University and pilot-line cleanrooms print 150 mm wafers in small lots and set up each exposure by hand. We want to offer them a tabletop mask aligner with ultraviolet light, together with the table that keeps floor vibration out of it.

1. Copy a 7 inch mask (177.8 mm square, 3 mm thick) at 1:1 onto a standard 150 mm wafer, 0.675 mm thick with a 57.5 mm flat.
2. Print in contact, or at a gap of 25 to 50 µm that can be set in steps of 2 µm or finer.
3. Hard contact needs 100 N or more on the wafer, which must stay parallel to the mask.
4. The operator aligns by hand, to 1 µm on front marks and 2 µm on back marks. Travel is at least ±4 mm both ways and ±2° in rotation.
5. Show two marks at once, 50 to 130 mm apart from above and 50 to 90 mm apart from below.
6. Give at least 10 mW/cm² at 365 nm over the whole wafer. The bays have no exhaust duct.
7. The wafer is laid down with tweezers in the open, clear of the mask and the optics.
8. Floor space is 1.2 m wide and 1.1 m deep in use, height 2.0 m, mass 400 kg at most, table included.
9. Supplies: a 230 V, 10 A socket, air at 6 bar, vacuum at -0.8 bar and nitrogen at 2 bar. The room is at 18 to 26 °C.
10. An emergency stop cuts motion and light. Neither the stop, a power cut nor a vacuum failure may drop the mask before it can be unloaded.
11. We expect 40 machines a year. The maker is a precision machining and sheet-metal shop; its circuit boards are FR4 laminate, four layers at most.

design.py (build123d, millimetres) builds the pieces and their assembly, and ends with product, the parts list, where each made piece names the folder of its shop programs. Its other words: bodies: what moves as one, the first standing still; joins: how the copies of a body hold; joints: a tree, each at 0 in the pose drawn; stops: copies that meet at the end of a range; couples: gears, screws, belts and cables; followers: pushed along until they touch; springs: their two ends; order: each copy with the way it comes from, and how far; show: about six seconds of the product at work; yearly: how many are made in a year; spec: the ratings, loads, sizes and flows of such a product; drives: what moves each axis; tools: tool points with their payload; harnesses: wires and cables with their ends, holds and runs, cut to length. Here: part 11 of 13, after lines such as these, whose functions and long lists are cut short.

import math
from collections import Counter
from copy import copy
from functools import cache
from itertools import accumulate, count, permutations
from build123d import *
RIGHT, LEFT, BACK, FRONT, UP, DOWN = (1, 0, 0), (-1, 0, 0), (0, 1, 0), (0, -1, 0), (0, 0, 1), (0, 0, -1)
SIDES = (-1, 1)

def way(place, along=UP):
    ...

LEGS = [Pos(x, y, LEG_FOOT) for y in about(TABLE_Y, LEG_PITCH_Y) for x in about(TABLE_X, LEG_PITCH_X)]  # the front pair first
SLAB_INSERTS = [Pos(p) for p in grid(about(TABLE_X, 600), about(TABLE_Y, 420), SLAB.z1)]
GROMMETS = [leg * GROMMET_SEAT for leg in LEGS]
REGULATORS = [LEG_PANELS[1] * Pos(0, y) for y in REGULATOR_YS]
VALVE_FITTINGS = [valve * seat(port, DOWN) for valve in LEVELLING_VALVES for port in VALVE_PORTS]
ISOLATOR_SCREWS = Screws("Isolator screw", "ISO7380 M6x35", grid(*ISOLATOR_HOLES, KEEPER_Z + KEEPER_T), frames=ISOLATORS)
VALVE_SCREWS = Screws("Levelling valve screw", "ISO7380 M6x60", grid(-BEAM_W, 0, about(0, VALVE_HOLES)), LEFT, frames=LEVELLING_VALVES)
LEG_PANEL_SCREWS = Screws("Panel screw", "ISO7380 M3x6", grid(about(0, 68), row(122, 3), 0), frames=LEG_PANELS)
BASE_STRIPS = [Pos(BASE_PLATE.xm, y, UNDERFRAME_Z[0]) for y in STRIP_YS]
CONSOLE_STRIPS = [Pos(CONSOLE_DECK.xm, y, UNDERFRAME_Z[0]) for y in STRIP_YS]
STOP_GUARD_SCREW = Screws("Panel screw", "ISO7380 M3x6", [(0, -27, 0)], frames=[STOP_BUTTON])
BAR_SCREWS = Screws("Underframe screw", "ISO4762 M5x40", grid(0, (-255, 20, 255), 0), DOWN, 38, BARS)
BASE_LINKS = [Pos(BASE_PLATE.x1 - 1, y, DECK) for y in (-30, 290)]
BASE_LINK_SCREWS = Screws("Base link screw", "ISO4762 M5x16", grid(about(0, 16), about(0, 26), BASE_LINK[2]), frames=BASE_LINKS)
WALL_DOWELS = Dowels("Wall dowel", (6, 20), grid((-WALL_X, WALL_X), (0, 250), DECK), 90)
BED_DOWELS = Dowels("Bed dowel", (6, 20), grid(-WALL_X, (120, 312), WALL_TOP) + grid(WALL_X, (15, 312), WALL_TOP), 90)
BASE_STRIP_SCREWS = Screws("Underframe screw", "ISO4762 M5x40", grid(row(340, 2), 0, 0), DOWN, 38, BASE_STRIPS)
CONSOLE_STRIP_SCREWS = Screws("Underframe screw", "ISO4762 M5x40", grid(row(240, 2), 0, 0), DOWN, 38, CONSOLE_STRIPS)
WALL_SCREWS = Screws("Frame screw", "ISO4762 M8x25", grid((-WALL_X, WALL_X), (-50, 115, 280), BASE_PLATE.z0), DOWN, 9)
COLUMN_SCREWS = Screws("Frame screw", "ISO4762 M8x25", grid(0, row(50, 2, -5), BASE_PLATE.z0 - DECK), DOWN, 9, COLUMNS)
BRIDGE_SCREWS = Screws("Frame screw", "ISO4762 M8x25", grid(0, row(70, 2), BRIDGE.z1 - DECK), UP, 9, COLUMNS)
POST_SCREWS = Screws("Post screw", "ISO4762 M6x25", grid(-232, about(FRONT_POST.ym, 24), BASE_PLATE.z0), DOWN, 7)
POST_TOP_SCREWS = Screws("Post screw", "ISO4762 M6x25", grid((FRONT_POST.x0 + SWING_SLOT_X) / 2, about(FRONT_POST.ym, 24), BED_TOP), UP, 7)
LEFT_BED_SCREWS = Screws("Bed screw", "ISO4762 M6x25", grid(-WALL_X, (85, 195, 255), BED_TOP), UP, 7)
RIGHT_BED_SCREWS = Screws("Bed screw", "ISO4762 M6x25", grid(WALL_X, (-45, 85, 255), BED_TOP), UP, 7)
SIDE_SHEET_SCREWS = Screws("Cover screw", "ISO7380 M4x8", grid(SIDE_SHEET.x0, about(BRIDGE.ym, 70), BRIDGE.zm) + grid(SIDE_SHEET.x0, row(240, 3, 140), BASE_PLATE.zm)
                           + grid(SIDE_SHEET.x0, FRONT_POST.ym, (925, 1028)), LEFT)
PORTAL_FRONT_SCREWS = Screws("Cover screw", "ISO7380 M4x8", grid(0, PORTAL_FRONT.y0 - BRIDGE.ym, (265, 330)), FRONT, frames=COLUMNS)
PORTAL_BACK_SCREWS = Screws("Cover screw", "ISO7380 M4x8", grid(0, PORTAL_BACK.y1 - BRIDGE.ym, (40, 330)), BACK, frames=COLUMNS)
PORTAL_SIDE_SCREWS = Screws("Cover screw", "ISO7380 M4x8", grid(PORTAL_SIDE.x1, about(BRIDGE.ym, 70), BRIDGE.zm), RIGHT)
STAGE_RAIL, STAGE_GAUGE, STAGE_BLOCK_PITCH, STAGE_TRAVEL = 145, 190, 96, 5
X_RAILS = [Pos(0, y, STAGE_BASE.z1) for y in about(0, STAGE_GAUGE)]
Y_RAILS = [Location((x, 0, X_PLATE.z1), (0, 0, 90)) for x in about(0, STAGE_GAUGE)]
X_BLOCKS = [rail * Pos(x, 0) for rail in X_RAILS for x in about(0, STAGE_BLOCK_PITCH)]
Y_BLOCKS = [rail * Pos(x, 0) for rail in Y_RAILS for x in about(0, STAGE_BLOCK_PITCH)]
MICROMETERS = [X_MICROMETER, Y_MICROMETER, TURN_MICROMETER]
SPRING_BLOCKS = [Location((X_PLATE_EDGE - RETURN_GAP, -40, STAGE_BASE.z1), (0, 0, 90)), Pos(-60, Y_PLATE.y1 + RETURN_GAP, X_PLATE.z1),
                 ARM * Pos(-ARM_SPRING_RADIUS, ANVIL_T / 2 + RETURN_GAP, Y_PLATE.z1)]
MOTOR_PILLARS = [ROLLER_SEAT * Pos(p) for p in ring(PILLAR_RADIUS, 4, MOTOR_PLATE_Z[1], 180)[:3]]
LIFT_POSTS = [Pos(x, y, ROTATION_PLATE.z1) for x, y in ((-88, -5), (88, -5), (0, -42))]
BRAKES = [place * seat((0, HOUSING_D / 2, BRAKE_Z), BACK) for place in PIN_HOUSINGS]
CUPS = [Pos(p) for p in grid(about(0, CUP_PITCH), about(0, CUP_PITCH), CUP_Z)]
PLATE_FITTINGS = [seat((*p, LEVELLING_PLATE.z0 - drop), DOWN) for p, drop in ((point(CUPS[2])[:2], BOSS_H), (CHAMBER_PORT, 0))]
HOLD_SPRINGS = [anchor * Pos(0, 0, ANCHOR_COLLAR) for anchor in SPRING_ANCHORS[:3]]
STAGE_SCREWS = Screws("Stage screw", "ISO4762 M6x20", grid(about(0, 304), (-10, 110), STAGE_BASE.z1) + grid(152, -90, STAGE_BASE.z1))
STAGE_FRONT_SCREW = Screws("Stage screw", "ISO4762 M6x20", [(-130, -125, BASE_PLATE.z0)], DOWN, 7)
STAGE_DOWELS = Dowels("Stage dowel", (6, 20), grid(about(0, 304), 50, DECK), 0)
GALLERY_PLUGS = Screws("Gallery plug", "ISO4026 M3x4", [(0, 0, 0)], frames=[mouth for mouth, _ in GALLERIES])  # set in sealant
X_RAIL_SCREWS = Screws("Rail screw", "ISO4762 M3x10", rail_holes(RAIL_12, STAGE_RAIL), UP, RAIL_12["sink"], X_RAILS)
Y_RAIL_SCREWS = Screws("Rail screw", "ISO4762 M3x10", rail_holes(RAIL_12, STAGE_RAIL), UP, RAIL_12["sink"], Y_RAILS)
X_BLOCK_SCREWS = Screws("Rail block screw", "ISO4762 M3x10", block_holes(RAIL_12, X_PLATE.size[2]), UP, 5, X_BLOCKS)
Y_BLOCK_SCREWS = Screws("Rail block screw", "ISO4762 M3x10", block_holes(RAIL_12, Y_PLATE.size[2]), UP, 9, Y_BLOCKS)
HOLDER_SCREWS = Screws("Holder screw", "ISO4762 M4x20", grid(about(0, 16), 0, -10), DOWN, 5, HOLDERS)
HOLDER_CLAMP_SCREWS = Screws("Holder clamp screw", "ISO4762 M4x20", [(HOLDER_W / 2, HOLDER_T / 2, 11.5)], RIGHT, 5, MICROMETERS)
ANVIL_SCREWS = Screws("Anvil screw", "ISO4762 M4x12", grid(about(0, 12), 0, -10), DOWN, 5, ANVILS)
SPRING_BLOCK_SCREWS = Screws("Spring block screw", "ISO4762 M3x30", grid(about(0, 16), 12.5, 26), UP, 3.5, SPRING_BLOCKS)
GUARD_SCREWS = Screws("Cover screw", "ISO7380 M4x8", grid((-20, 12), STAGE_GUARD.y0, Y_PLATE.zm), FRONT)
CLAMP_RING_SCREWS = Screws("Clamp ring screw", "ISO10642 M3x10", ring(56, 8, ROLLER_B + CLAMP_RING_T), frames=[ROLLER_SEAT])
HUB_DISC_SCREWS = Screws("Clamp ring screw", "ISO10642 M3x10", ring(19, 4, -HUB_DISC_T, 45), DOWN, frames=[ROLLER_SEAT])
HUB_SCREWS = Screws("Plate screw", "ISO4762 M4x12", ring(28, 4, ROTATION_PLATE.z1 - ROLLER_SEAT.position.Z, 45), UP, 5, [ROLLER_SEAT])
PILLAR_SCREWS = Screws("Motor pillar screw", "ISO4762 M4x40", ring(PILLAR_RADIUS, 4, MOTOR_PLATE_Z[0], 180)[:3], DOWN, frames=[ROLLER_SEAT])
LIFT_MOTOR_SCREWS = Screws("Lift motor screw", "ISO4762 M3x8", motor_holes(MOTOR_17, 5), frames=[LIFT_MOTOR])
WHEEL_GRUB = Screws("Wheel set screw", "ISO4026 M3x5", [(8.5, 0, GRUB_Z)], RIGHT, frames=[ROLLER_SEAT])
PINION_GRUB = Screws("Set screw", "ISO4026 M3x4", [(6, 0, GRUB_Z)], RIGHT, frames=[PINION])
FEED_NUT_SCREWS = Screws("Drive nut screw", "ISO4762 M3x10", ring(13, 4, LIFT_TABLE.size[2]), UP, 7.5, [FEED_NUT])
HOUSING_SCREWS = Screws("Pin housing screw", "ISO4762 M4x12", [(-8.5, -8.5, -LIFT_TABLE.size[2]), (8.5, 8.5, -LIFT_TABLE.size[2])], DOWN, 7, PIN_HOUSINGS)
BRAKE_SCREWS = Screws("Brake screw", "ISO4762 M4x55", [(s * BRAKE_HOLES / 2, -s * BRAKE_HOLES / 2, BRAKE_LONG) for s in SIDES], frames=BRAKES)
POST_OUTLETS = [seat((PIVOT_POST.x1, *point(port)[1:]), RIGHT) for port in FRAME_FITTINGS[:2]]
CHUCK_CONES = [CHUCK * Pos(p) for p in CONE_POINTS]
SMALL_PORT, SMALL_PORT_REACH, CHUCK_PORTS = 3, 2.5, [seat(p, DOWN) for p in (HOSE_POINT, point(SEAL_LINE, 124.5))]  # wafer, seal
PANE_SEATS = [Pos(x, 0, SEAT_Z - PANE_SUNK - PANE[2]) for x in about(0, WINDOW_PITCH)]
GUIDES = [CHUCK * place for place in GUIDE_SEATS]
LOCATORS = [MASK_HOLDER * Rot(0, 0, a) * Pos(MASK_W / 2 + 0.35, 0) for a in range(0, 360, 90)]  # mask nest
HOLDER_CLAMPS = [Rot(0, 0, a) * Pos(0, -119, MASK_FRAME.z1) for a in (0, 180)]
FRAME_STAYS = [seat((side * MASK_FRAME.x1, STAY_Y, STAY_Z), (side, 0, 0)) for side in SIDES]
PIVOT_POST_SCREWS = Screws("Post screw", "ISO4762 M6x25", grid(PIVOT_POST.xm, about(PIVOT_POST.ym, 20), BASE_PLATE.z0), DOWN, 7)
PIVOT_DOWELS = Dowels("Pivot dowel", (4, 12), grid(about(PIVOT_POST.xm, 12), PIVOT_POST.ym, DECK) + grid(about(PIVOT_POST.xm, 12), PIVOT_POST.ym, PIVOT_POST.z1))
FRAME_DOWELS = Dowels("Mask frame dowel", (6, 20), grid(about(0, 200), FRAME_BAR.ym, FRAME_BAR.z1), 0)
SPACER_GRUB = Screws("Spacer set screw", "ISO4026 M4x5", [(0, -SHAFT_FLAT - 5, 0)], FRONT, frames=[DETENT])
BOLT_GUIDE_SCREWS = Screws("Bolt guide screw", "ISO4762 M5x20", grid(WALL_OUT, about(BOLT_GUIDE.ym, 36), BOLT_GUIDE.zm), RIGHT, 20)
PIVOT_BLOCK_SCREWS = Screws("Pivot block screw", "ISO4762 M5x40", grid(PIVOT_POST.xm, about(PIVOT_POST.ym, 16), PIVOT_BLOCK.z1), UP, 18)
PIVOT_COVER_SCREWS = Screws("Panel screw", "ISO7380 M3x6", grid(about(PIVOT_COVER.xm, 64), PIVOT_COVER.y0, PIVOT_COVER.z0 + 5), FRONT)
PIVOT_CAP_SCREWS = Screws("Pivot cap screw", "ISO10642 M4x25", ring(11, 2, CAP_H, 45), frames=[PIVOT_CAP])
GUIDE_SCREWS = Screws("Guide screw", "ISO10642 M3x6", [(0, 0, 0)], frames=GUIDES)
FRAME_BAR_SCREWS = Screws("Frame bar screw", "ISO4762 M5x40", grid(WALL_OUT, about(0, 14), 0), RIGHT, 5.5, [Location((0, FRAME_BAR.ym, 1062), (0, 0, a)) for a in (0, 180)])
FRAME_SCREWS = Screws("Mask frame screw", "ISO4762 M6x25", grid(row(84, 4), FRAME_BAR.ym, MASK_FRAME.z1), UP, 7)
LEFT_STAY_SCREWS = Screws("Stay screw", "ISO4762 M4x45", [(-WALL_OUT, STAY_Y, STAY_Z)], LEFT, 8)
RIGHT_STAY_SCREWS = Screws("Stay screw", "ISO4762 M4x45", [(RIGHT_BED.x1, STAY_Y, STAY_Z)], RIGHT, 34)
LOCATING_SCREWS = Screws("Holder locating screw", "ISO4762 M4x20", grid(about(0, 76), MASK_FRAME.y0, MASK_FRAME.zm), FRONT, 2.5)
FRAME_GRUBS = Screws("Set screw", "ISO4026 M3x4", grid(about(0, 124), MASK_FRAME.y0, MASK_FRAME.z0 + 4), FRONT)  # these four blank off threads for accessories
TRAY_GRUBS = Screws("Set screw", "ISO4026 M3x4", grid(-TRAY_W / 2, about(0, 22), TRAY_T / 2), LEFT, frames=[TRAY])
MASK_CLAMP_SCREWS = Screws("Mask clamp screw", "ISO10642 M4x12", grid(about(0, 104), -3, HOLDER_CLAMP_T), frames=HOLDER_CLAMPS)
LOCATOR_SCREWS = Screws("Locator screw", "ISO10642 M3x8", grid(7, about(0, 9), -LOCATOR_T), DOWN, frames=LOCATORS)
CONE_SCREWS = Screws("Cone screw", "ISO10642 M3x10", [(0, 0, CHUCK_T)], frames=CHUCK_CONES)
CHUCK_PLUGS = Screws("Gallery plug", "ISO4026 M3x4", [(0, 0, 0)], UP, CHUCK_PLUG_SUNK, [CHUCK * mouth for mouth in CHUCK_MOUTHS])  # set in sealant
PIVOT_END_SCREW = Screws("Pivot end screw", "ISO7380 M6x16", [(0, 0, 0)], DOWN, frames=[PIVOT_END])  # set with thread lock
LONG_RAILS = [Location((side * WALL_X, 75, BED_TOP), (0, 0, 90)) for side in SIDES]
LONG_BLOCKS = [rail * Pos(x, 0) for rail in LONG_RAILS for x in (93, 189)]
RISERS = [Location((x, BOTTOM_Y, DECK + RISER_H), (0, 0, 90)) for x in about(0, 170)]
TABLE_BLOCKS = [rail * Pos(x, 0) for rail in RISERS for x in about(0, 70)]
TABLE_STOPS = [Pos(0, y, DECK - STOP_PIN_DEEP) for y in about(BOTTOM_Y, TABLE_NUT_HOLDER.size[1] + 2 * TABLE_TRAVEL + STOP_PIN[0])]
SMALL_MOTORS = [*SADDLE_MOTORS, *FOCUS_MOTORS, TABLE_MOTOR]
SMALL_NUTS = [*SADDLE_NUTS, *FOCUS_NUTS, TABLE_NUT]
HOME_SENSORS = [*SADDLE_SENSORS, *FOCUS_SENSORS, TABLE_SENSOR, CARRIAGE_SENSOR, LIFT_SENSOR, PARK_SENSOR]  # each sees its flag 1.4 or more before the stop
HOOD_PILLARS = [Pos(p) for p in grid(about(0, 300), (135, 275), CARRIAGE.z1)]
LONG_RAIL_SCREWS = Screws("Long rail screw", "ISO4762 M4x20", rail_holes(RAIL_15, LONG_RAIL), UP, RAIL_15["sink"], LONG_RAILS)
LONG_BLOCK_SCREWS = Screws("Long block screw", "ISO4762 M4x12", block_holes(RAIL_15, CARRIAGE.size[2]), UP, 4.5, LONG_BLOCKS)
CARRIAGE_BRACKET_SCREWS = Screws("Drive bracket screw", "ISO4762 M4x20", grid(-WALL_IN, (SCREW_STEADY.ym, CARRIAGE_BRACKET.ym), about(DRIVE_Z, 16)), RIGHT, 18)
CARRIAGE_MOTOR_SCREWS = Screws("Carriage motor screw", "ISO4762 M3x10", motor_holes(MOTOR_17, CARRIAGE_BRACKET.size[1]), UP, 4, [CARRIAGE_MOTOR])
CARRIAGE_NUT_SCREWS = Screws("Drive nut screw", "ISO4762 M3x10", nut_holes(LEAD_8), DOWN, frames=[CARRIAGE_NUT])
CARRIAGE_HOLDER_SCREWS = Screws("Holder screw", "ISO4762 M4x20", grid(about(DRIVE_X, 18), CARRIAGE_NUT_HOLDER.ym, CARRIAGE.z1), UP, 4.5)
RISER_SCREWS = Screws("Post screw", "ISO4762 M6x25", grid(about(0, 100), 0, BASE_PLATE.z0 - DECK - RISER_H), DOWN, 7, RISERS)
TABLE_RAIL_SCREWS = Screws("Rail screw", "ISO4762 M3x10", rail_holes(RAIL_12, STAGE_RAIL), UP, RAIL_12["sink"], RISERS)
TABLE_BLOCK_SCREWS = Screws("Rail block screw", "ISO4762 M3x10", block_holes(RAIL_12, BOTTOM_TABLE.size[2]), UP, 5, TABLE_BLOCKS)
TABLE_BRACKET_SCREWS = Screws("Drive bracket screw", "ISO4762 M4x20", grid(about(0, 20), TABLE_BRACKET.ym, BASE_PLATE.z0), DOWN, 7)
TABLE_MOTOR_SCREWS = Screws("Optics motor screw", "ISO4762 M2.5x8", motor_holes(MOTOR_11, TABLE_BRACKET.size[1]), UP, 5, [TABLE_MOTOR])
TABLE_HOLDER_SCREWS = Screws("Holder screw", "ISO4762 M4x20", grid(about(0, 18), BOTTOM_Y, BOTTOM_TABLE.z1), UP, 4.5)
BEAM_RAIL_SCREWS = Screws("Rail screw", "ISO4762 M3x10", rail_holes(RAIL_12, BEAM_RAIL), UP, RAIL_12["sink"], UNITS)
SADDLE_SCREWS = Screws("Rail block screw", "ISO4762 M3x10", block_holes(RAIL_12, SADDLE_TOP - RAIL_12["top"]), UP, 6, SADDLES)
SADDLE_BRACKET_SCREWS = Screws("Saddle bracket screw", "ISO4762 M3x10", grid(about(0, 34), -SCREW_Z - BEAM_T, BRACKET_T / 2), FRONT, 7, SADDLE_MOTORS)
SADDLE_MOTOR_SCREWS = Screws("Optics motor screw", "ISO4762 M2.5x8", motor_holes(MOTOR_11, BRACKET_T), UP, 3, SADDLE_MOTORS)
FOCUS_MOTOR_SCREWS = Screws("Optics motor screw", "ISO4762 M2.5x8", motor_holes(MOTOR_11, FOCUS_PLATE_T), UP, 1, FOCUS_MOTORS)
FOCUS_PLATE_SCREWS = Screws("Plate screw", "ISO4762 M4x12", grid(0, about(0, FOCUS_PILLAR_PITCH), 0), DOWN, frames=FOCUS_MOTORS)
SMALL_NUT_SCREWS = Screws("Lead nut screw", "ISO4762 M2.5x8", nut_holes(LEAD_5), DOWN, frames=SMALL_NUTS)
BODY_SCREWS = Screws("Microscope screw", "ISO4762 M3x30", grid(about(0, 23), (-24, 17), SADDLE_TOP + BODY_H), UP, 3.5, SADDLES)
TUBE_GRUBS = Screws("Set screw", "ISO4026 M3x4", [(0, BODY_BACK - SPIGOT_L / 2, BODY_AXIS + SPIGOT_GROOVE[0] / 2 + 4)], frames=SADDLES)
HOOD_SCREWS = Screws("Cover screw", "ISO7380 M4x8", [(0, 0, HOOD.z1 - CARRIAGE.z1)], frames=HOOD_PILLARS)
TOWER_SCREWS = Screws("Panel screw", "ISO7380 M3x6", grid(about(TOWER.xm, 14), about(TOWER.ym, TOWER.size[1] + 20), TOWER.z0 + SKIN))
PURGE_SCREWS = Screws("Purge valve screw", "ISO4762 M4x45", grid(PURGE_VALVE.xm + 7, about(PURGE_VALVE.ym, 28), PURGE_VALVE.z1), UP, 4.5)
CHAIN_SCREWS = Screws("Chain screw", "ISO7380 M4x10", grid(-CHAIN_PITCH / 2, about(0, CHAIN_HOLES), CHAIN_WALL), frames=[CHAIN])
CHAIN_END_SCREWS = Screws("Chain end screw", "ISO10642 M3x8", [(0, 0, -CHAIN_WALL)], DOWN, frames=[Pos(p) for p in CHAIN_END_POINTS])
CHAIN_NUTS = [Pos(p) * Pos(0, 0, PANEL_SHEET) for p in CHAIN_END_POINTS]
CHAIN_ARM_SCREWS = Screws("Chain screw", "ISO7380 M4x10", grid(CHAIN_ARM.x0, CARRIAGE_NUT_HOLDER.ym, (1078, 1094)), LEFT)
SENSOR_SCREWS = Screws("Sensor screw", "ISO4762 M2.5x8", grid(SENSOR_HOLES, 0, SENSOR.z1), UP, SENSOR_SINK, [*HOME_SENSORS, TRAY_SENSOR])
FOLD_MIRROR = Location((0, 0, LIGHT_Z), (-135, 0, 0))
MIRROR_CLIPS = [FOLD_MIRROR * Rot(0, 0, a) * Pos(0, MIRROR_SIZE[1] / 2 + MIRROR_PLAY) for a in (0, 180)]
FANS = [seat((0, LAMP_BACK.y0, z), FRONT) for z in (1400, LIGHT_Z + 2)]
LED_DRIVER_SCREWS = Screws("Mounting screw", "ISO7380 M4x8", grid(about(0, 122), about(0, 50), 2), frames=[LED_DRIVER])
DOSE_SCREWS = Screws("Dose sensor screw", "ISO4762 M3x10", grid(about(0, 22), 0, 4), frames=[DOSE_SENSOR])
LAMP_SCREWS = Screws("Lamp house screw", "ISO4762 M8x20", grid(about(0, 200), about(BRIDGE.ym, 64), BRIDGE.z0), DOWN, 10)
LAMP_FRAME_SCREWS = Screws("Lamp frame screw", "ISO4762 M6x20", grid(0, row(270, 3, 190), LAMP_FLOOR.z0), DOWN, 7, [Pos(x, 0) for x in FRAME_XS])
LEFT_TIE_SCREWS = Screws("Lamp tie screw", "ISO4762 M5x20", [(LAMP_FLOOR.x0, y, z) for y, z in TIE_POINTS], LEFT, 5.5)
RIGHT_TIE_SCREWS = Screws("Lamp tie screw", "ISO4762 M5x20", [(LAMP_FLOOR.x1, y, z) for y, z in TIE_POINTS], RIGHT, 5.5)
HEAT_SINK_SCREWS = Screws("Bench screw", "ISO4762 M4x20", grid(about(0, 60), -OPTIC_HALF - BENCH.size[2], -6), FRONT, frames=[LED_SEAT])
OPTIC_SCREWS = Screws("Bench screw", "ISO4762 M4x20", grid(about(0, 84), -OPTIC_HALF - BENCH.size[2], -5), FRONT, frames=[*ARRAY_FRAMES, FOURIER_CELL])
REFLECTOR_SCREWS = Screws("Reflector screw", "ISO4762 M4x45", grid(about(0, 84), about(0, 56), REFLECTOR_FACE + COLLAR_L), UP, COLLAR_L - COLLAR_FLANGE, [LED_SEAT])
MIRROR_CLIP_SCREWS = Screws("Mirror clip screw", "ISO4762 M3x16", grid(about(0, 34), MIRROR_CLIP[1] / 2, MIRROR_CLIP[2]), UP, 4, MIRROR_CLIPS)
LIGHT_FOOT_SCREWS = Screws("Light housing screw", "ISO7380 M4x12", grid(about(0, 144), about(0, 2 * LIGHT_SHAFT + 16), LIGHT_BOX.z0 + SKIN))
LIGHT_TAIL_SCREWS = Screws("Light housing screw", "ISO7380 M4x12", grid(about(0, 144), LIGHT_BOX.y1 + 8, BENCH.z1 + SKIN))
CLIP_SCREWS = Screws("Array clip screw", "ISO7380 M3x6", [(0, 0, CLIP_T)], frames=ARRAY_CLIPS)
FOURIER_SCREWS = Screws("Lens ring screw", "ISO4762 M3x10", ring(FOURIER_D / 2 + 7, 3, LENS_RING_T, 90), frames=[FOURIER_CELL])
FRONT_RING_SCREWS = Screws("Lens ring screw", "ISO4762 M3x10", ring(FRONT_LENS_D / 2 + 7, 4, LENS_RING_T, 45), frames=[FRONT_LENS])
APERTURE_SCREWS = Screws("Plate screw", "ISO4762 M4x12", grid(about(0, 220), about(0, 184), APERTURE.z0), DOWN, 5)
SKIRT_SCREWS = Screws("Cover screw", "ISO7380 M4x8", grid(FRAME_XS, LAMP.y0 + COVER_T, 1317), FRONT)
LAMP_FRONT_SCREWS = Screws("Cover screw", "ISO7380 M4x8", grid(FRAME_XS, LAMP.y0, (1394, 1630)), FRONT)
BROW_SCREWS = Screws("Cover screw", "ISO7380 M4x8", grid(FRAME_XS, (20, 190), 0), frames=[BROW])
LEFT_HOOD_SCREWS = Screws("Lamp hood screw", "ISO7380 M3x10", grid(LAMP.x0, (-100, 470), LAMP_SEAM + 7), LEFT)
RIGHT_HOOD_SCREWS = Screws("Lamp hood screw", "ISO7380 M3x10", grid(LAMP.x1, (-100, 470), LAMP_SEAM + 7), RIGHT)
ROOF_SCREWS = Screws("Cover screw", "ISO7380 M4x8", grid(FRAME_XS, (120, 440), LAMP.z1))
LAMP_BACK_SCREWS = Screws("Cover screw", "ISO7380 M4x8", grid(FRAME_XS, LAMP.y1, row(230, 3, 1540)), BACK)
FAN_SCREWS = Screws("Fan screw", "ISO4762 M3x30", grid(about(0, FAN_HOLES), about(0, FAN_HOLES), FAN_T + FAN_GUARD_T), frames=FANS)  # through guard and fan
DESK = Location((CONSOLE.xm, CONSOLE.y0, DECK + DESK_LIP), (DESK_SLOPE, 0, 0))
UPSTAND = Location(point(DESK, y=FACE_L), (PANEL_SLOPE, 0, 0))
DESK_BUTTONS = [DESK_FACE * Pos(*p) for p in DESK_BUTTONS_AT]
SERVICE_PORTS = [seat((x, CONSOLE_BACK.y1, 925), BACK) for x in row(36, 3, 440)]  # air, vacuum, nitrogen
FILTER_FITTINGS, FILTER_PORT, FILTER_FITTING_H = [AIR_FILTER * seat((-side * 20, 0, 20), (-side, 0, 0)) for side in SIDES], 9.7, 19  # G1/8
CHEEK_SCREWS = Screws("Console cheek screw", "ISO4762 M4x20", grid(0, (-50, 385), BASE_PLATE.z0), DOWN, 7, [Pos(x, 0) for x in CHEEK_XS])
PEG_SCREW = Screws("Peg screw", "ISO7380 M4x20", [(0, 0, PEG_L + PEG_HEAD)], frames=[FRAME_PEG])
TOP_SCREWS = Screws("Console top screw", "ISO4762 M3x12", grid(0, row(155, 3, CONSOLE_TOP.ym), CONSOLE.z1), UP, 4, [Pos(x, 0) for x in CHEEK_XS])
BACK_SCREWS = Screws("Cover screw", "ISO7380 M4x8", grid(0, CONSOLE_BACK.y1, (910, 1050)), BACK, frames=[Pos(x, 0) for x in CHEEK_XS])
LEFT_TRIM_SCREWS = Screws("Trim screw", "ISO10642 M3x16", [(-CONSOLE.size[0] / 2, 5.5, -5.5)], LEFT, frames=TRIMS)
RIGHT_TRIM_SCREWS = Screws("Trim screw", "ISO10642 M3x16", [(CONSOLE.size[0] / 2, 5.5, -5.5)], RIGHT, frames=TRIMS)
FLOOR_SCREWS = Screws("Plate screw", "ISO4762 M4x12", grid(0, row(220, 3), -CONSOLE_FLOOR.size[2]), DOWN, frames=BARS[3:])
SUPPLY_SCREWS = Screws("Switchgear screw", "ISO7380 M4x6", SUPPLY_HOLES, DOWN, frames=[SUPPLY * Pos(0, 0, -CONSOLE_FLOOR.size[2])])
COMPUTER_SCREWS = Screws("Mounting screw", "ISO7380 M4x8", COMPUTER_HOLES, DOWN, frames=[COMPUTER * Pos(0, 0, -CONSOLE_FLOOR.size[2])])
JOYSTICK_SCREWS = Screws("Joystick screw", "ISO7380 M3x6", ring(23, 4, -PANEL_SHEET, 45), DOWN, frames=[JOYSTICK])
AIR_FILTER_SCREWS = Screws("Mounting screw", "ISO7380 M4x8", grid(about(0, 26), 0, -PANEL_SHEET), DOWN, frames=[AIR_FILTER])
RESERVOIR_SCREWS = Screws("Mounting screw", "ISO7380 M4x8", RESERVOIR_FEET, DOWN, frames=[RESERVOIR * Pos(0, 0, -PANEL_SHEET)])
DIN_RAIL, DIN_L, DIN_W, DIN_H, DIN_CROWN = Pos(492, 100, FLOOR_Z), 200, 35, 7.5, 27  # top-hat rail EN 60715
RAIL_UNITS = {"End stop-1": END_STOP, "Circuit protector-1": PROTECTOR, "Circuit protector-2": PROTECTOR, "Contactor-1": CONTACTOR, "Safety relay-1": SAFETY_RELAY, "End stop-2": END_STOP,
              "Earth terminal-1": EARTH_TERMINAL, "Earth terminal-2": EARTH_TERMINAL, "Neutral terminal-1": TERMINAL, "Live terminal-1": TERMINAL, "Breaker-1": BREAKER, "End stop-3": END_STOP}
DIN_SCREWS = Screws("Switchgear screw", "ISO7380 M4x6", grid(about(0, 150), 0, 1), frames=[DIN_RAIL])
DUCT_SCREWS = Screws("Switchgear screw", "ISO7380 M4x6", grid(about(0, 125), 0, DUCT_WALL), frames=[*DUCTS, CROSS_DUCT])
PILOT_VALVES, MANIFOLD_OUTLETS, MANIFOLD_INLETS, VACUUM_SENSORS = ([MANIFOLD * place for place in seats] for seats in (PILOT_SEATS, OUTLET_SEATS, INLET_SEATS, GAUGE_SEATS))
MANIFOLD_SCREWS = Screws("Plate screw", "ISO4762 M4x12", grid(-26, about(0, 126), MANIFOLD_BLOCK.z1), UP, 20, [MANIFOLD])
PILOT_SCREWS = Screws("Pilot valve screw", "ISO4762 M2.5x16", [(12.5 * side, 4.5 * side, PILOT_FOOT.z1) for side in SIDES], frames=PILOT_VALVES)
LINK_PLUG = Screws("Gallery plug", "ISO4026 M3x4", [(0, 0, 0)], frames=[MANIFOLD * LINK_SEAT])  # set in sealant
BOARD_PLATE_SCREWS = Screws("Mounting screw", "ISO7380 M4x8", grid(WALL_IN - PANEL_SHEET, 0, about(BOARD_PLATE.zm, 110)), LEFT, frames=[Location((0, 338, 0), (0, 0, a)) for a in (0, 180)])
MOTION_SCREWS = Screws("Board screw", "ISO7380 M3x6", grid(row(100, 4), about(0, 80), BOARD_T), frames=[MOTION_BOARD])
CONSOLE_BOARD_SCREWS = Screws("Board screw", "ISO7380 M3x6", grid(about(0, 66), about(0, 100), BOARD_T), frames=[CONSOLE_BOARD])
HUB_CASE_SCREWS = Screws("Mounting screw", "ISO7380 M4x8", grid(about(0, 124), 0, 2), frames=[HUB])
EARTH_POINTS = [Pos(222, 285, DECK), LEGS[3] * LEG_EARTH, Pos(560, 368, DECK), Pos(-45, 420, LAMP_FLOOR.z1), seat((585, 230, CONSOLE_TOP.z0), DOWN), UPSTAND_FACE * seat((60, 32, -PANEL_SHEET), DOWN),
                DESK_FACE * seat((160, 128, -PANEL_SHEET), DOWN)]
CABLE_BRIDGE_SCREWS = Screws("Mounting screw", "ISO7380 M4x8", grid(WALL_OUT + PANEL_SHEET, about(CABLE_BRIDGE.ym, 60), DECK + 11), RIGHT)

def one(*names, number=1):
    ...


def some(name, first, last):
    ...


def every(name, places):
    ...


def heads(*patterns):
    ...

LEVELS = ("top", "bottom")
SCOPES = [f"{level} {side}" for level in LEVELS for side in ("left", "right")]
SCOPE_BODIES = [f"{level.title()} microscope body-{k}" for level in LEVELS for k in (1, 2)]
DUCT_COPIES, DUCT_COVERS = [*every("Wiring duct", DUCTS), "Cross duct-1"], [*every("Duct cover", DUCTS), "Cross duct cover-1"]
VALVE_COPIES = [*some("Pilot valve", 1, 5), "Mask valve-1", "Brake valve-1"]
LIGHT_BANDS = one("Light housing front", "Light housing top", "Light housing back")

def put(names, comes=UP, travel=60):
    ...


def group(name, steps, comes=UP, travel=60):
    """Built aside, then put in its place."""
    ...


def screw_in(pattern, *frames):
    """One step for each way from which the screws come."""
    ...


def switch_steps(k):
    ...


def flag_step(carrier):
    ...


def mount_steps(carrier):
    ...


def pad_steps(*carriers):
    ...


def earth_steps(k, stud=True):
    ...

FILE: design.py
def table_steps():
    pot_fittings = [*some("Isolator tee", 1, 2), *some("Isolator fitting", 1, 2)]
    return [
        {"put": ["Front leg-1"]}, put(one("Upper beam", "Lower beam"), BACK), put(["Rear leg-1"], BACK), put(one("Rear beam"), RIGHT), put(["Rear leg-2"], RIGHT),
        put(one("Upper beam", "Lower beam", number=2), FRONT), put(["Front leg-2"], FRONT),
        put(every("Sole plate", LEGS), DOWN, 20), put(every("Head plate", LEGS)), put(every("Stand foot nut", LEGS), DOWN, 20), put(every("Stand foot", LEGS), DOWN),
        *earth_steps(1), put(every("Leg grommet", GROMMETS), BACK, 10),
        *[step for k, fitting in enumerate(pot_fittings, 1) for step in group(f"isolator pot {k}", [{"put": [f"Isolator pot-{k}"]}, put([fitting], DOWN, 10)], UP, 70)],
        *[put(every(f"Isolator {part}", LEGS)) for part in ("baffle", "diaphragm", "clamp")], put(every("Isolator piston", LEGS)),
        put(every("Isolator keeper", LEGS)), *screw_in(ISOLATOR_SCREWS),
        put(some("Valve spacer", 1, 4), RIGHT), put(some("Valve spacer", 5, 6), LEFT), put(some("Levelling valve", 1, 2), RIGHT), put(["Levelling valve-3"], LEFT), *screw_in(VALVE_SCREWS),
        put(every("Valve fitting", VALVE_FITTINGS), DOWN, 10),
        *group("gauge panel", [{"put": one("Gauge panel")}, put(one("Table gauge"), FRONT), put(one("Table gauge nut"), BACK), put(one("Gauge elbow"), BACK, 10)], FRONT),
        *group("regulator panel", [{"put": one("Regulator panel")}, put(every("Regulator", REGULATORS), BACK), put(every("Regulator knob", REGULATORS), FRONT),
                                   put([*some("Regulator tee", 1, 2), *some("Regulator elbow", 1, 4)], BACK, 10)], FRONT),
        *screw_in(LEG_PANEL_SCREWS), *group("slab", [{"put": one("Granite slab")}, put(every("Slab insert", SLAB_INSERTS))]),
        *pad_steps("Upper beam", "Rear leg", "Rear beam", "Granite slab"),
    ]


def stage_steps():
    lift_motor = [{"put": one("Lift motor plate")}, put(one("Lift motor", "Lift motor stator", "Lift motor shaft", "Lift motor leads"), DOWN), *screw_in(LIFT_MOTOR_SCREWS), put(one("Lift pinion")), *screw_in(PINION_GRUB)]
    y_slide = [
        {"put": one("Y plate")}, put(one("Y anvil", "Rotation holder")), *screw_in(ANVIL_SCREWS, 1), *screw_in(HOLDER_SCREWS, 2), *mount_steps("Y plate"),
        put(one("Roller bearing outer", "Roller bearing inner")), put(one("Bearing clamp ring")), *screw_in(CLAMP_RING_SCREWS), put(one("Rotation hub")),
        *[put(one("Feed bearing outer", "Feed bearing inner", number=k), DOWN) for k in (2, 1)], put(one("Hub disc"), DOWN), *screw_in(HUB_DISC_SCREWS),
        put(one("Feed screw")), put(one("Lift wheel"), DOWN), put(one("Feed screw lock nut"), DOWN), *screw_in(WHEEL_GRUB),
        put(every("Motor pillar", MOTOR_PILLARS), DOWN), *group("lift motor", lift_motor, DOWN), *screw_in(PILLAR_SCREWS),
    ]
    head = [{"put": one("Lift table")}, flag_step("Lift table-1"), put(one("Feed nut"), DOWN), *screw_in(FEED_NUT_SCREWS), put(every("Lift bush", LIFT_POSTS)), put(some("Spring anchor", 1, 3))]
    for k, (brake, fitting) in enumerate(zip(BRAKES, ("Brake tee-1", "Brake elbow-1", "Brake tee-2")), 1):
        head += group(f"levelling pin {k}", [{"put": [f"Pin housing-{k}"]}, put([f"Levelling pin-{k}"], DOWN, 80), put([f"Levelling spring-{k}"], DOWN),
                                             put(one("Brake cylinder", "Brake rod", number=k), way(brake)), *screw_in(BRAKE_SCREWS, k - 1), put([fitting], DOWN, 10)])
    steps = [
        {"put": one("Stage base")}, put(every("X rail", X_RAILS)), *screw_in(X_RAIL_SCREWS), put(every("X rail block", X_BLOCKS), LEFT, STAGE_RAIL),
        put(one("X holder")), *screw_in(HOLDER_SCREWS, 0),
        *group("x slide", [{"put": one("X plate")}, put(one("X anvil", "Y holder")), *screw_in(ANVIL_SCREWS, 0), *screw_in(HOLDER_SCREWS, 1)]), *screw_in(X_BLOCK_SCREWS),
        put(every("Y rail", Y_RAILS)), *screw_in(Y_RAIL_SCREWS), put(every("Y rail block", Y_BLOCKS), BACK, STAGE_RAIL),
        *group("y slide", y_slide, UP, 130), *screw_in(Y_BLOCK_SCREWS),
        *group("rotation plate", [{"put": one("Rotation plate")}, put(one("Rotation anvil")), *screw_in(ANVIL_SCREWS, 2), *switch_steps(8)]), *screw_in(HUB_SCREWS),
        *group("levelling head", head + screw_in(HOUSING_SCREWS)), put(every("Lift post", LIFT_POSTS), UP, 90),
    ]
    for k, (abutment, micrometer) in enumerate(zip(SPRING_BLOCKS, MICROMETERS), 1):
        steps += [put([f"Return spring-{k}"], way(abutment, BACK), 15), put([f"Spring block-{k}"], way(abutment, BACK), 25),
                  put(one("Micrometer sleeve", "Micrometer thimble", number=k), way(micrometer, FRONT))]
    return [*steps, *screw_in(SPRING_BLOCK_SCREWS), *screw_in(HOLDER_CLAMP_SCREWS), put(one("Stage guard"), UP, 100), *screw_in(GUARD_SCREWS)]


def motor_steps(k, bracket, pattern, frame):
    return [{"put": [bracket]}, put(one("Optics motor", "Optics lead screw", number=k + 1), way(SMALL_MOTORS[k], DOWN), 90), *screw_in(pattern, frame)]


def nut_steps(k):
    return [put([f"Optics lead nut-{k + 1}"], way(SMALL_NUTS[k], DOWN), 20), *screw_in(SMALL_NUT_SCREWS, k)]

def microscope_steps(unit):
    level, pair = LEVELS[unit], (2 * unit, 2 * unit + 1)
    beam = [{"put": [f"{level.title()} beam-1"]}, flag_step(f"{level.title()} beam-1"), put([f"Beam rail-{unit + 1}"]), *screw_in(BEAM_RAIL_SCREWS, unit), *mount_steps(f"{level.title()} beam"),
            *[put([f"Beam rail block-{k + 1}"], (side, 0, 0), 120) for k, side in zip(pair, SIDES)],
            put(some("Focus bush", 2 * unit + 1, 2 * unit + 2)), put(some("Saddle stop pin", 3 * unit + 1, 3 * unit + 3)), *nut_steps(4 + unit), *switch_steps(pair[0]), *switch_steps(pair[1])]
    for k, side in zip(pair, SIDES):
        n = k + 1
        objective = ([put([f"Objective shim-{n - 2}"]), put([f"Bottom objective-{n - 2}"])] if unit else
                     [*group(f"{SCOPES[k]} adapter", [{"put": [f"Objective adapter-{n}"]}, put([f"Objective lock ring-{n}"])], DOWN), put([f"Top objective-{n}"], DOWN)])
        beam += [*group(f"{SCOPES[k]} saddle", [{"put": [f"Saddle-{n}"]}, flag_step(f"Saddle-{n}"), *nut_steps(k)]), *screw_in(SADDLE_SCREWS, k),
                 *group(f"{SCOPES[k]} motor", motor_steps(k, f"Saddle bracket-{n}", SADDLE_MOTOR_SCREWS, k), (side, 0, 0), 120), *screw_in(SADDLE_BRACKET_SCREWS, k),
                 *group(f"{SCOPES[k]} microscope", [{"put": [SCOPE_BODIES[k]]}, put([f"Rod mirror-{n}"], FRONT), put([f"Video tube-{n}"], BACK), *screw_in(TUBE_GRUBS, k),
                                                    put([f"Camera-{n}"], BACK), *objective], UP, 100),
                 *screw_in(BODY_SCREWS, k)]
    return [*group(f"{level} beam", beam, UP, 100), put(some(f"{level.title()} focus post", 1, 2), UP, 80), put(some("Focus pillar", 2 * unit + 1, 2 * unit + 2)),
            *group(f"{level} focus motor", motor_steps(4 + unit, f"Focus motor plate-{unit + 1}", FOCUS_MOTOR_SCREWS, unit), UP, 90), *screw_in(FOCUS_PLATE_SCREWS, unit)]


def lamp_steps():
    bench = [{"put": one("Optical bench")}, *mount_steps("Optical bench"),
             *group("light source", [{"put": one("Heat sink")}, put(one("Thermal pad"), FRONT), put(one("LED board"), FRONT), put(one("Reflector block"), FRONT), put(one("Light collar"), FRONT),
                                     *screw_in(REFLECTOR_SCREWS)]),
             *group("Fourier lens", [{"put": one("Fourier cell")}, put(one("Fourier lens"), FRONT), put(one("Fourier ring"), FRONT), *screw_in(FOURIER_SCREWS)])]
    for k in (0, 1):
        bench += group(f"lens array {k + 1}", [{"put": [f"Array frame-{k + 1}"]}, put([f"Lens array-{k + 1}"], FRONT), put(some("Array clip", 3 * k + 1, 3 * k + 3), FRONT),
                                               *screw_in(CLIP_SCREWS, *range(3 * k, 3 * k + 3))])
    mirror = [{"put": one("Mirror plate")}, put(one("Fold mirror"), way(FOLD_MIRROR)), put(every("Mirror clip", MIRROR_CLIPS), way(FOLD_MIRROR)), *screw_in(MIRROR_CLIP_SCREWS)]
    return [
        {"put": one("Lamp floor")}, put(one("Front lens")), put(one("Front lens ring")), *screw_in(FRONT_RING_SCREWS), put(one("Aperture plate"), DOWN), *screw_in(APERTURE_SCREWS),
        put(one("LED driver", "Dose sensor")), *screw_in(LED_DRIVER_SCREWS), *screw_in(DOSE_SCREWS), *earth_steps(3), *mount_steps("Lamp floor"),
        put(["Lamp frame-1"]), *group("optical bench", bench + screw_in(HEAT_SINK_SCREWS) + screw_in(OPTIC_SCREWS), RIGHT),
        *group("light housing", [{"put": one("Light housing side")}, put(LIGHT_BANDS, RIGHT), put(["Light housing side-2"], RIGHT)], UP, 520), *screw_in(LIGHT_TAIL_SCREWS),
        {"put": heads(LIGHT_FOOT_SCREWS), "path": [(0, 0, 40), (260, 0, 0)]},
        *group("fold mirror", mirror, way(FOLD_MIRROR, DOWN), 120), *screw_in(LEFT_TIE_SCREWS),
        put(["Lamp frame-2"], RIGHT), *screw_in(RIGHT_TIE_SCREWS), *screw_in(LAMP_FRAME_SCREWS), *mount_steps("Lamp frame"),
        *group("lamp back", [{"put": one("Lamp back")}, *[put(one("Fan frame", "Fan rotor", number=k), FRONT) for k in (1, 2)],
                             put(every("Fan guard", FANS), FRONT), *screw_in(FAN_SCREWS)], BACK), *screw_in(LAMP_BACK_SCREWS),
    ]


def lamp_cover_steps():
    return [
        *group("skirt", [{"put": one("Skirt")}, put(one("Skirt side"), RIGHT)], FRONT, 620), *screw_in(SKIRT_SCREWS),
        *group("lamp hood", [{"put": one("Left lamp hood")}, put(one("Right lamp hood"), RIGHT)], UP, 440), *screw_in(LEFT_HOOD_SCREWS), *screw_in(RIGHT_HOOD_SCREWS), *screw_in(ROOF_SCREWS),
        *group("lamp front", [{"put": one("Lamp front")}, put(one("Touch panel", "Touch screen"), FRONT), put(one("Touch panel clamp"), BACK)], FRONT, 160),
        *screw_in(LAMP_FRONT_SCREWS), *screw_in(BROW_SCREWS),
    ]


def aligner_steps():
    pivot = [{"put": one("Pivot block")}, put(one("Pivot bearing outer", "Pivot bearing inner", number=2)),
             put(one("Pivot spacer")),
             put(one("Pivot bearing outer", "Pivot bearing inner")), put(one("Pivot circlip")), put(one("Pivot shaft")), put(one("Pivot washer"), DOWN), *screw_in(PIVOT_END_SCREW),
             put(heads(SPACER_GRUB), FRONT, 25), put(one("Tray buffer")), put(one("Tray damper", "Tray damper rod"), RIGHT),
             put(one("Ball plunger body", "Ball plunger ball"), BACK, 20),
             put(one("Pivot cover"), FRONT), *screw_in(PIVOT_COVER_SCREWS)]
    carriage_drive = [{"put": one("Carriage bracket")}, put(one("Carriage motor", "Carriage motor stator", "Carriage lead screw"), BACK, 310), *screw_in(CARRIAGE_MOTOR_SCREWS),
                      *group("carriage nut", [{"put": one("Carriage nut holder")}, flag_step("Carriage nut holder-1"), put(one("Carriage nut"), FRONT), *screw_in(CARRIAGE_NUT_SCREWS)], FRONT, 300),
                      put(one("Screw steady"), FRONT, 80), *mount_steps("Screw steady")]
    post = [{"put": one("Front post")}, put(one("Stop guard"), FRONT), *screw_in(STOP_GUARD_SCREW), put(one("Stop contacts"), BACK), put(one("Stop button body", "Stop button head"), FRONT)]
    plate = [{"put": one("Levelling plate")}, *screw_in(GALLERY_PLUGS), put([*every("Suction cup", CUPS), "Port cup-1"]),
             put([*one("Cone seat", "Pin pad", "Vee seat"), *some("Spring anchor", 4, 6), *every("Tube fitting", PLATE_FITTINGS)], DOWN)]
    portal = [{"put": one("Board plate")}, put(some("Board standoff", 1, 8), FRONT, 15), put(["Column-1"], LEFT), put(["Column-2"], RIGHT), *screw_in(BOARD_PLATE_SCREWS), *mount_steps("Column"),
              put(one("Motion board"), BACK), *screw_in(MOTION_SCREWS)]
    mask = [{"put": one("Mask holder")}, put(every("Mask locator", LOCATORS), DOWN), *screw_in(LOCATOR_SCREWS), put(one("Mask"), DOWN), put(one("Mask port seal"), BACK, 5)]
    return [
        {"put": one("Base plate")}, put([*every("Table stop pin", TABLE_STOPS), *WALL_DOWELS.names, *STAGE_DOWELS.names, *PIVOT_DOWELS.names[:2]]),
        *earth_steps(0), *switch_steps(6), put(one("Drag chain", "Drag chain end")), *screw_in(CHAIN_SCREWS), put(every("Riser", RISERS)), *screw_in(RISER_SCREWS),
        put(every("Table rail", RISERS)), *screw_in(TABLE_RAIL_SCREWS), put(every("Table rail block", TABLE_BLOCKS), BACK, STAGE_RAIL),
        *group("bottom table", [{"put": one("Table nut holder")}, flag_step("Table nut holder-1"), *nut_steps(6), put(one("Bottom table")), *screw_in(TABLE_HOLDER_SCREWS), *switch_steps(5)], UP, 80), *screw_in(TABLE_BLOCK_SCREWS),
        *group("table motor", motor_steps(6, "Table bracket-1", TABLE_MOTOR_SCREWS, 0), BACK, 210), *screw_in(TABLE_BRACKET_SCREWS),
        *mount_steps("Base plate"), put(one("USB hub")), *screw_in(HUB_CASE_SCREWS),
        *group("stage", stage_steps(), UP, 150), *screw_in(STAGE_SCREWS), *screw_in(STAGE_FRONT_SCREW), *microscope_steps(1),
        put(every("Hold-down spring", HOLD_SPRINGS)), *group("levelling plate", plate),
        put(one("Pivot post")), *screw_in(PIVOT_POST_SCREWS), put(some("Tube fitting", 3, 4), LEFT, 20), put(every("Post outlet fitting", POST_OUTLETS), RIGHT, 20), *mount_steps("Pivot post"),
        put(PIVOT_DOWELS.names[2:]), *group("pivot", pivot), *screw_in(PIVOT_BLOCK_SCREWS),
        *group("tray", [{"put": one("Tray")}, flag_step("Tray-1"), put(one("Tray stop pin"), DOWN), *screw_in(TRAY_GRUBS)]), put(one("Pivot cap")), *screw_in(PIVOT_CAP_SCREWS),
        *[step for wall, side in zip(("Left wall", "Right wall"), SIDES)
          for step in ({"group": wall.lower(), "steps": [{"put": one(wall)}, *mount_steps(wall)]}, {"put": [f"@{wall.lower()}"], "path": [(0, 0, 15), (10 * side, 0, 0), (0, 0, 190)]})],
        *screw_in(WALL_SCREWS), put(["Tube fitting-5"], RIGHT, 20), put(one("Wall elbow"), LEFT, 10), put(one("Cable bridge"), RIGHT), *screw_in(CABLE_BRIDGE_SCREWS),
        put(BED_DOWELS.names), *group("front post", post), *screw_in(POST_SCREWS),
        put(one("Frame bar")), *screw_in(FRAME_BAR_SCREWS), put(FRAME_DOWELS.names),
        *group("bolt guide", [{"put": one("Bolt guide")}, put(one("Tray sensor")), *screw_in(SENSOR_SCREWS, len(HOME_SENSORS))]), *screw_in(BOLT_GUIDE_SCREWS), put(one("Tray bolt"), UP, 100),
        put(one("Left rail bed", "Right rail bed")), *screw_in(LEFT_BED_SCREWS), *screw_in(RIGHT_BED_SCREWS), *screw_in(POST_TOP_SCREWS), *switch_steps(7), *switch_steps(9),
        *group("carriage drive", carriage_drive, LEFT), *screw_in(CARRIAGE_BRACKET_SCREWS), put(one("Chain arm"), LEFT), *screw_in(CHAIN_ARM_SCREWS),
        {"put": heads(CHAIN_END_SCREWS), "path": [(0, 0, -35), (-70, 0, 0)]}, put(every("Chain end nut", CHAIN_NUTS), UP, 10),
        put(one("Mask frame")), put(one("Mask elbow"), BACK, 10), *screw_in(FRAME_SCREWS), *screw_in(FRAME_GRUBS),
        put(every("Frame stay", FRAME_STAYS)), *screw_in(LEFT_STAY_SCREWS), *screw_in(RIGHT_STAY_SCREWS),
        *group("mask holder", mask), *screw_in(LOCATING_SCREWS), put(every("Mask holder clamp", HOLDER_CLAMPS)), *screw_in(MASK_CLAMP_SCREWS),
        put(every("Long rail", LONG_RAILS)), *screw_in(LONG_RAIL_SCREWS), put(every("Long rail block", LONG_BLOCKS), BACK, 200),
        *group("carriage plate", [{"put": one("Carriage plate")}, *mount_steps("Carriage plate")]), *screw_in(LONG_BLOCK_SCREWS), *screw_in(CARRIAGE_HOLDER_SCREWS), *switch_steps(4),
        *microscope_steps(0), put(every("Hood pillar", HOOD_PILLARS)), put(one("Purge valve")), *screw_in(PURGE_SCREWS), put(["Purge fitting-1"], FRONT), put(["Purge fitting-2"], BACK, 20),
        *group("portal", portal, BACK, 110), *screw_in(COLUMN_SCREWS),
        *group("tower", [{"put": one("Tower band")}, put(one("Tower back"), BACK), put(one("Tower outer cheek"), LEFT), put(one("Tower inner cheek"), RIGHT)], UP, 150), *screw_in(TOWER_SCREWS),
        put(one("Microscope hood"), UP, 200), *screw_in(HOOD_SCREWS),
        put(one("Portal front"), UP, 130), *screw_in(PORTAL_FRONT_SCREWS), put(one("Bridge")), *screw_in(BRIDGE_SCREWS),
        put(some("Underframe bar", 1, 3), DOWN), *screw_in(BAR_SCREWS, 0, 1, 2), put(every("Base strip", BASE_STRIPS), DOWN), *screw_in(BASE_STRIP_SCREWS),
        put(some("Base foot nut", 1, 4), DOWN), *[put(one("Base foot", "Base foot pad", number=k), DOWN) for k in range(1, 5)],
        put(one("Portal side"), RIGHT), *screw_in(PORTAL_SIDE_SCREWS),
    ]


def console_steps():
    desk, under_desk, panel, behind_panel = way(DESK), way(DESK, DOWN), way(UPSTAND), way(UPSTAND, DOWN)
    desk_steps = [{"put": one("Desk panel")}, *earth_steps(6), put(one("Joystick base", "Joystick handle"), desk), *screw_in(JOYSTICK_SCREWS), put(one("Keypad", "Keypad keys"), desk),
                  put(one("Speed rocker"), desk), put(every("Push button", DESK_BUTTONS), desk), put(some("Contact block", 1, 3), under_desk),
                  put(["Trim bar-1"], way(DESK, FRONT)), put(["Trim bar-2"], way(DESK, BACK)), *pad_steps("Desk panel")]
    panel_steps = [{"put": one("Switch panel")}, *earth_steps(5), put(one("Main switch plate", "Main switch knob"), panel), put(one("Key switch plate", "Key switch lock"), panel),
                   put(one("Twin button", "Twin button keys"), panel), put(one("Pressure readout", "Readout display"), panel),
                   put([*one("Main switch contacts", "Twin contacts", "Force regulator"), "Contact block-4"], behind_panel), put(one("Force knob"), panel),
                   put(["Trim bar-3"], way(UPSTAND, FRONT)), put(["Trim bar-4"], way(UPSTAND, BACK)), put([*some("Console elbow", 7, 8), "Console tee-3"], behind_panel, 10), *pad_steps("Switch panel")]
    back = [{"put": one("Console back")}, put(one("Panel earth stud"), BACK, 15), *earth_steps(len(EARTH_POINTS), stud=False),
            put([*one("Mains inlet", "Monitor outlet", "Video coupler", "Air filter"), *every("Bulkhead fitting", SERVICE_PORTS)], BACK),
            put(every("Bulkhead nut", SERVICE_PORTS), FRONT), *screw_in(AIR_FILTER_SCREWS), put(one("Vacuum reservoir"), FRONT), *screw_in(RESERVOIR_SCREWS),
            put(["Filter fitting-1"], way(FILTER_FITTINGS[0]), 10), put(["Filter fitting-2"], way(FILTER_FITTINGS[1]), 10)]
    valves = [{"put": one("Valve manifold")}, *screw_in(LINK_PLUG), put(every("Vacuum sensor", VACUUM_SENSORS)), put(VALVE_COPIES), *screw_in(PILOT_SCREWS),
              put(every("Console elbow", MANIFOLD_OUTLETS), LEFT, 10), put(["Console tee-1"], FRONT, 10), put(["Manifold fitting-1", "Console tee-2"], BACK, 10)]
    floor = [{"put": one("Console floor")}, put(some("Board standoff", 9, 12), DOWN, 15), put([*one("Power supply", "Computer", "Console board", "DIN rail"), *DUCT_COPIES[:2]]), put(DUCT_COPIES[2:]),
             *group("valve manifold", valves), *[step for pattern in (SUPPLY_SCREWS, COMPUTER_SCREWS, CONSOLE_BOARD_SCREWS, DIN_SCREWS, DUCT_SCREWS, MANIFOLD_SCREWS) for step in screw_in(pattern)],
             *[put([unit], RIGHT, DIN_L + 10) for unit in RAIL_UNITS], *pad_steps("Console floor")]
    return [
        {"put": one("Console deck")}, *earth_steps(2), put(one("Left console cheek", "Right console cheek")), *screw_in(CHEEK_SCREWS), *pad_steps("Left console cheek", "Right console cheek", "Console deck"),
        put(some("Underframe bar", 4, 5), DOWN), *screw_in(BAR_SCREWS, 3, 4), put(every("Console strip", CONSOLE_STRIPS), DOWN), *screw_in(CONSOLE_STRIP_SCREWS),
        *group("console floor", floor, DOWN, 110), *screw_in(FLOOR_SCREWS),
        put(some("Base foot nut", 5, 8), DOWN), *[put(one("Base foot", "Base foot pad", number=k), DOWN) for k in range(5, 9)],
        *group("desk", desk_steps, UP, 220), *group("switch panel", panel_steps, UP, 170), *screw_in(LEFT_TRIM_SCREWS), *screw_in(RIGHT_TRIM_SCREWS),
        *group("console back", back, BACK), *screw_in(BACK_SCREWS),
    ]

order = [
    *table_steps(),
    *group("aligner", aligner_steps()),
    *group("lamp house", lamp_steps(), UP, 90), *screw_in(LAMP_SCREWS),
    *group("console", console_steps(), RIGHT, 450), put(every("Base link", BASE_LINKS), UP, 220), *screw_in(BASE_LINK_SCREWS),
    *lamp_cover_steps(), put(one("Side sheet"), LEFT), *screw_in(SIDE_SHEET_SCREWS), put(one("Portal back"), BACK), *screw_in(PORTAL_BACK_SCREWS),
    {"put": one("Terminal cover"), "path": [(0, 0, 30), (-85, 0, 0), (0, 0, 18), (0, 60, 0), (0, 0, 30), (0, 130, 0), (0, 0, 210)]},
    put(DUCT_COVERS[1:2], UP, 240), *[{"put": [cover], "path": [(0, 0, 60), (0, 130, 0), (0, 0, 180)]} for cover in DUCT_COVERS[::2]],
    *group("console top", [{"put": one("Console top")}, *earth_steps(4)]), *screw_in(TOP_SCREWS),
    put(one("Monitor stand", "Monitor case", "Monitor screen")),
    *group("chuck", [{"put": one("Chuck")}, *screw_in(CHUCK_PLUGS), *[put(one("Wafer stop", "Wafer stop pin", number=k), DOWN) for k in (1, 2, 3)], put(["Contact seal-1", *every("Chuck window", PANE_SEATS)]),
                     put(every("Loading guide", GUIDES)), *screw_in(GUIDE_SCREWS), put([*every("Chuck cone", CHUCK_CONES), *every("Chuck fitting", CHUCK_PORTS)], DOWN), *screw_in(CONE_SCREWS)]),
    put(one("Frame peg"), RIGHT), *screw_in(PEG_SCREW), {"put": one("Loading frame"), "path": [(0, 0, 10), (30, 0, 0)]},
    put(one("Wafer")),
]
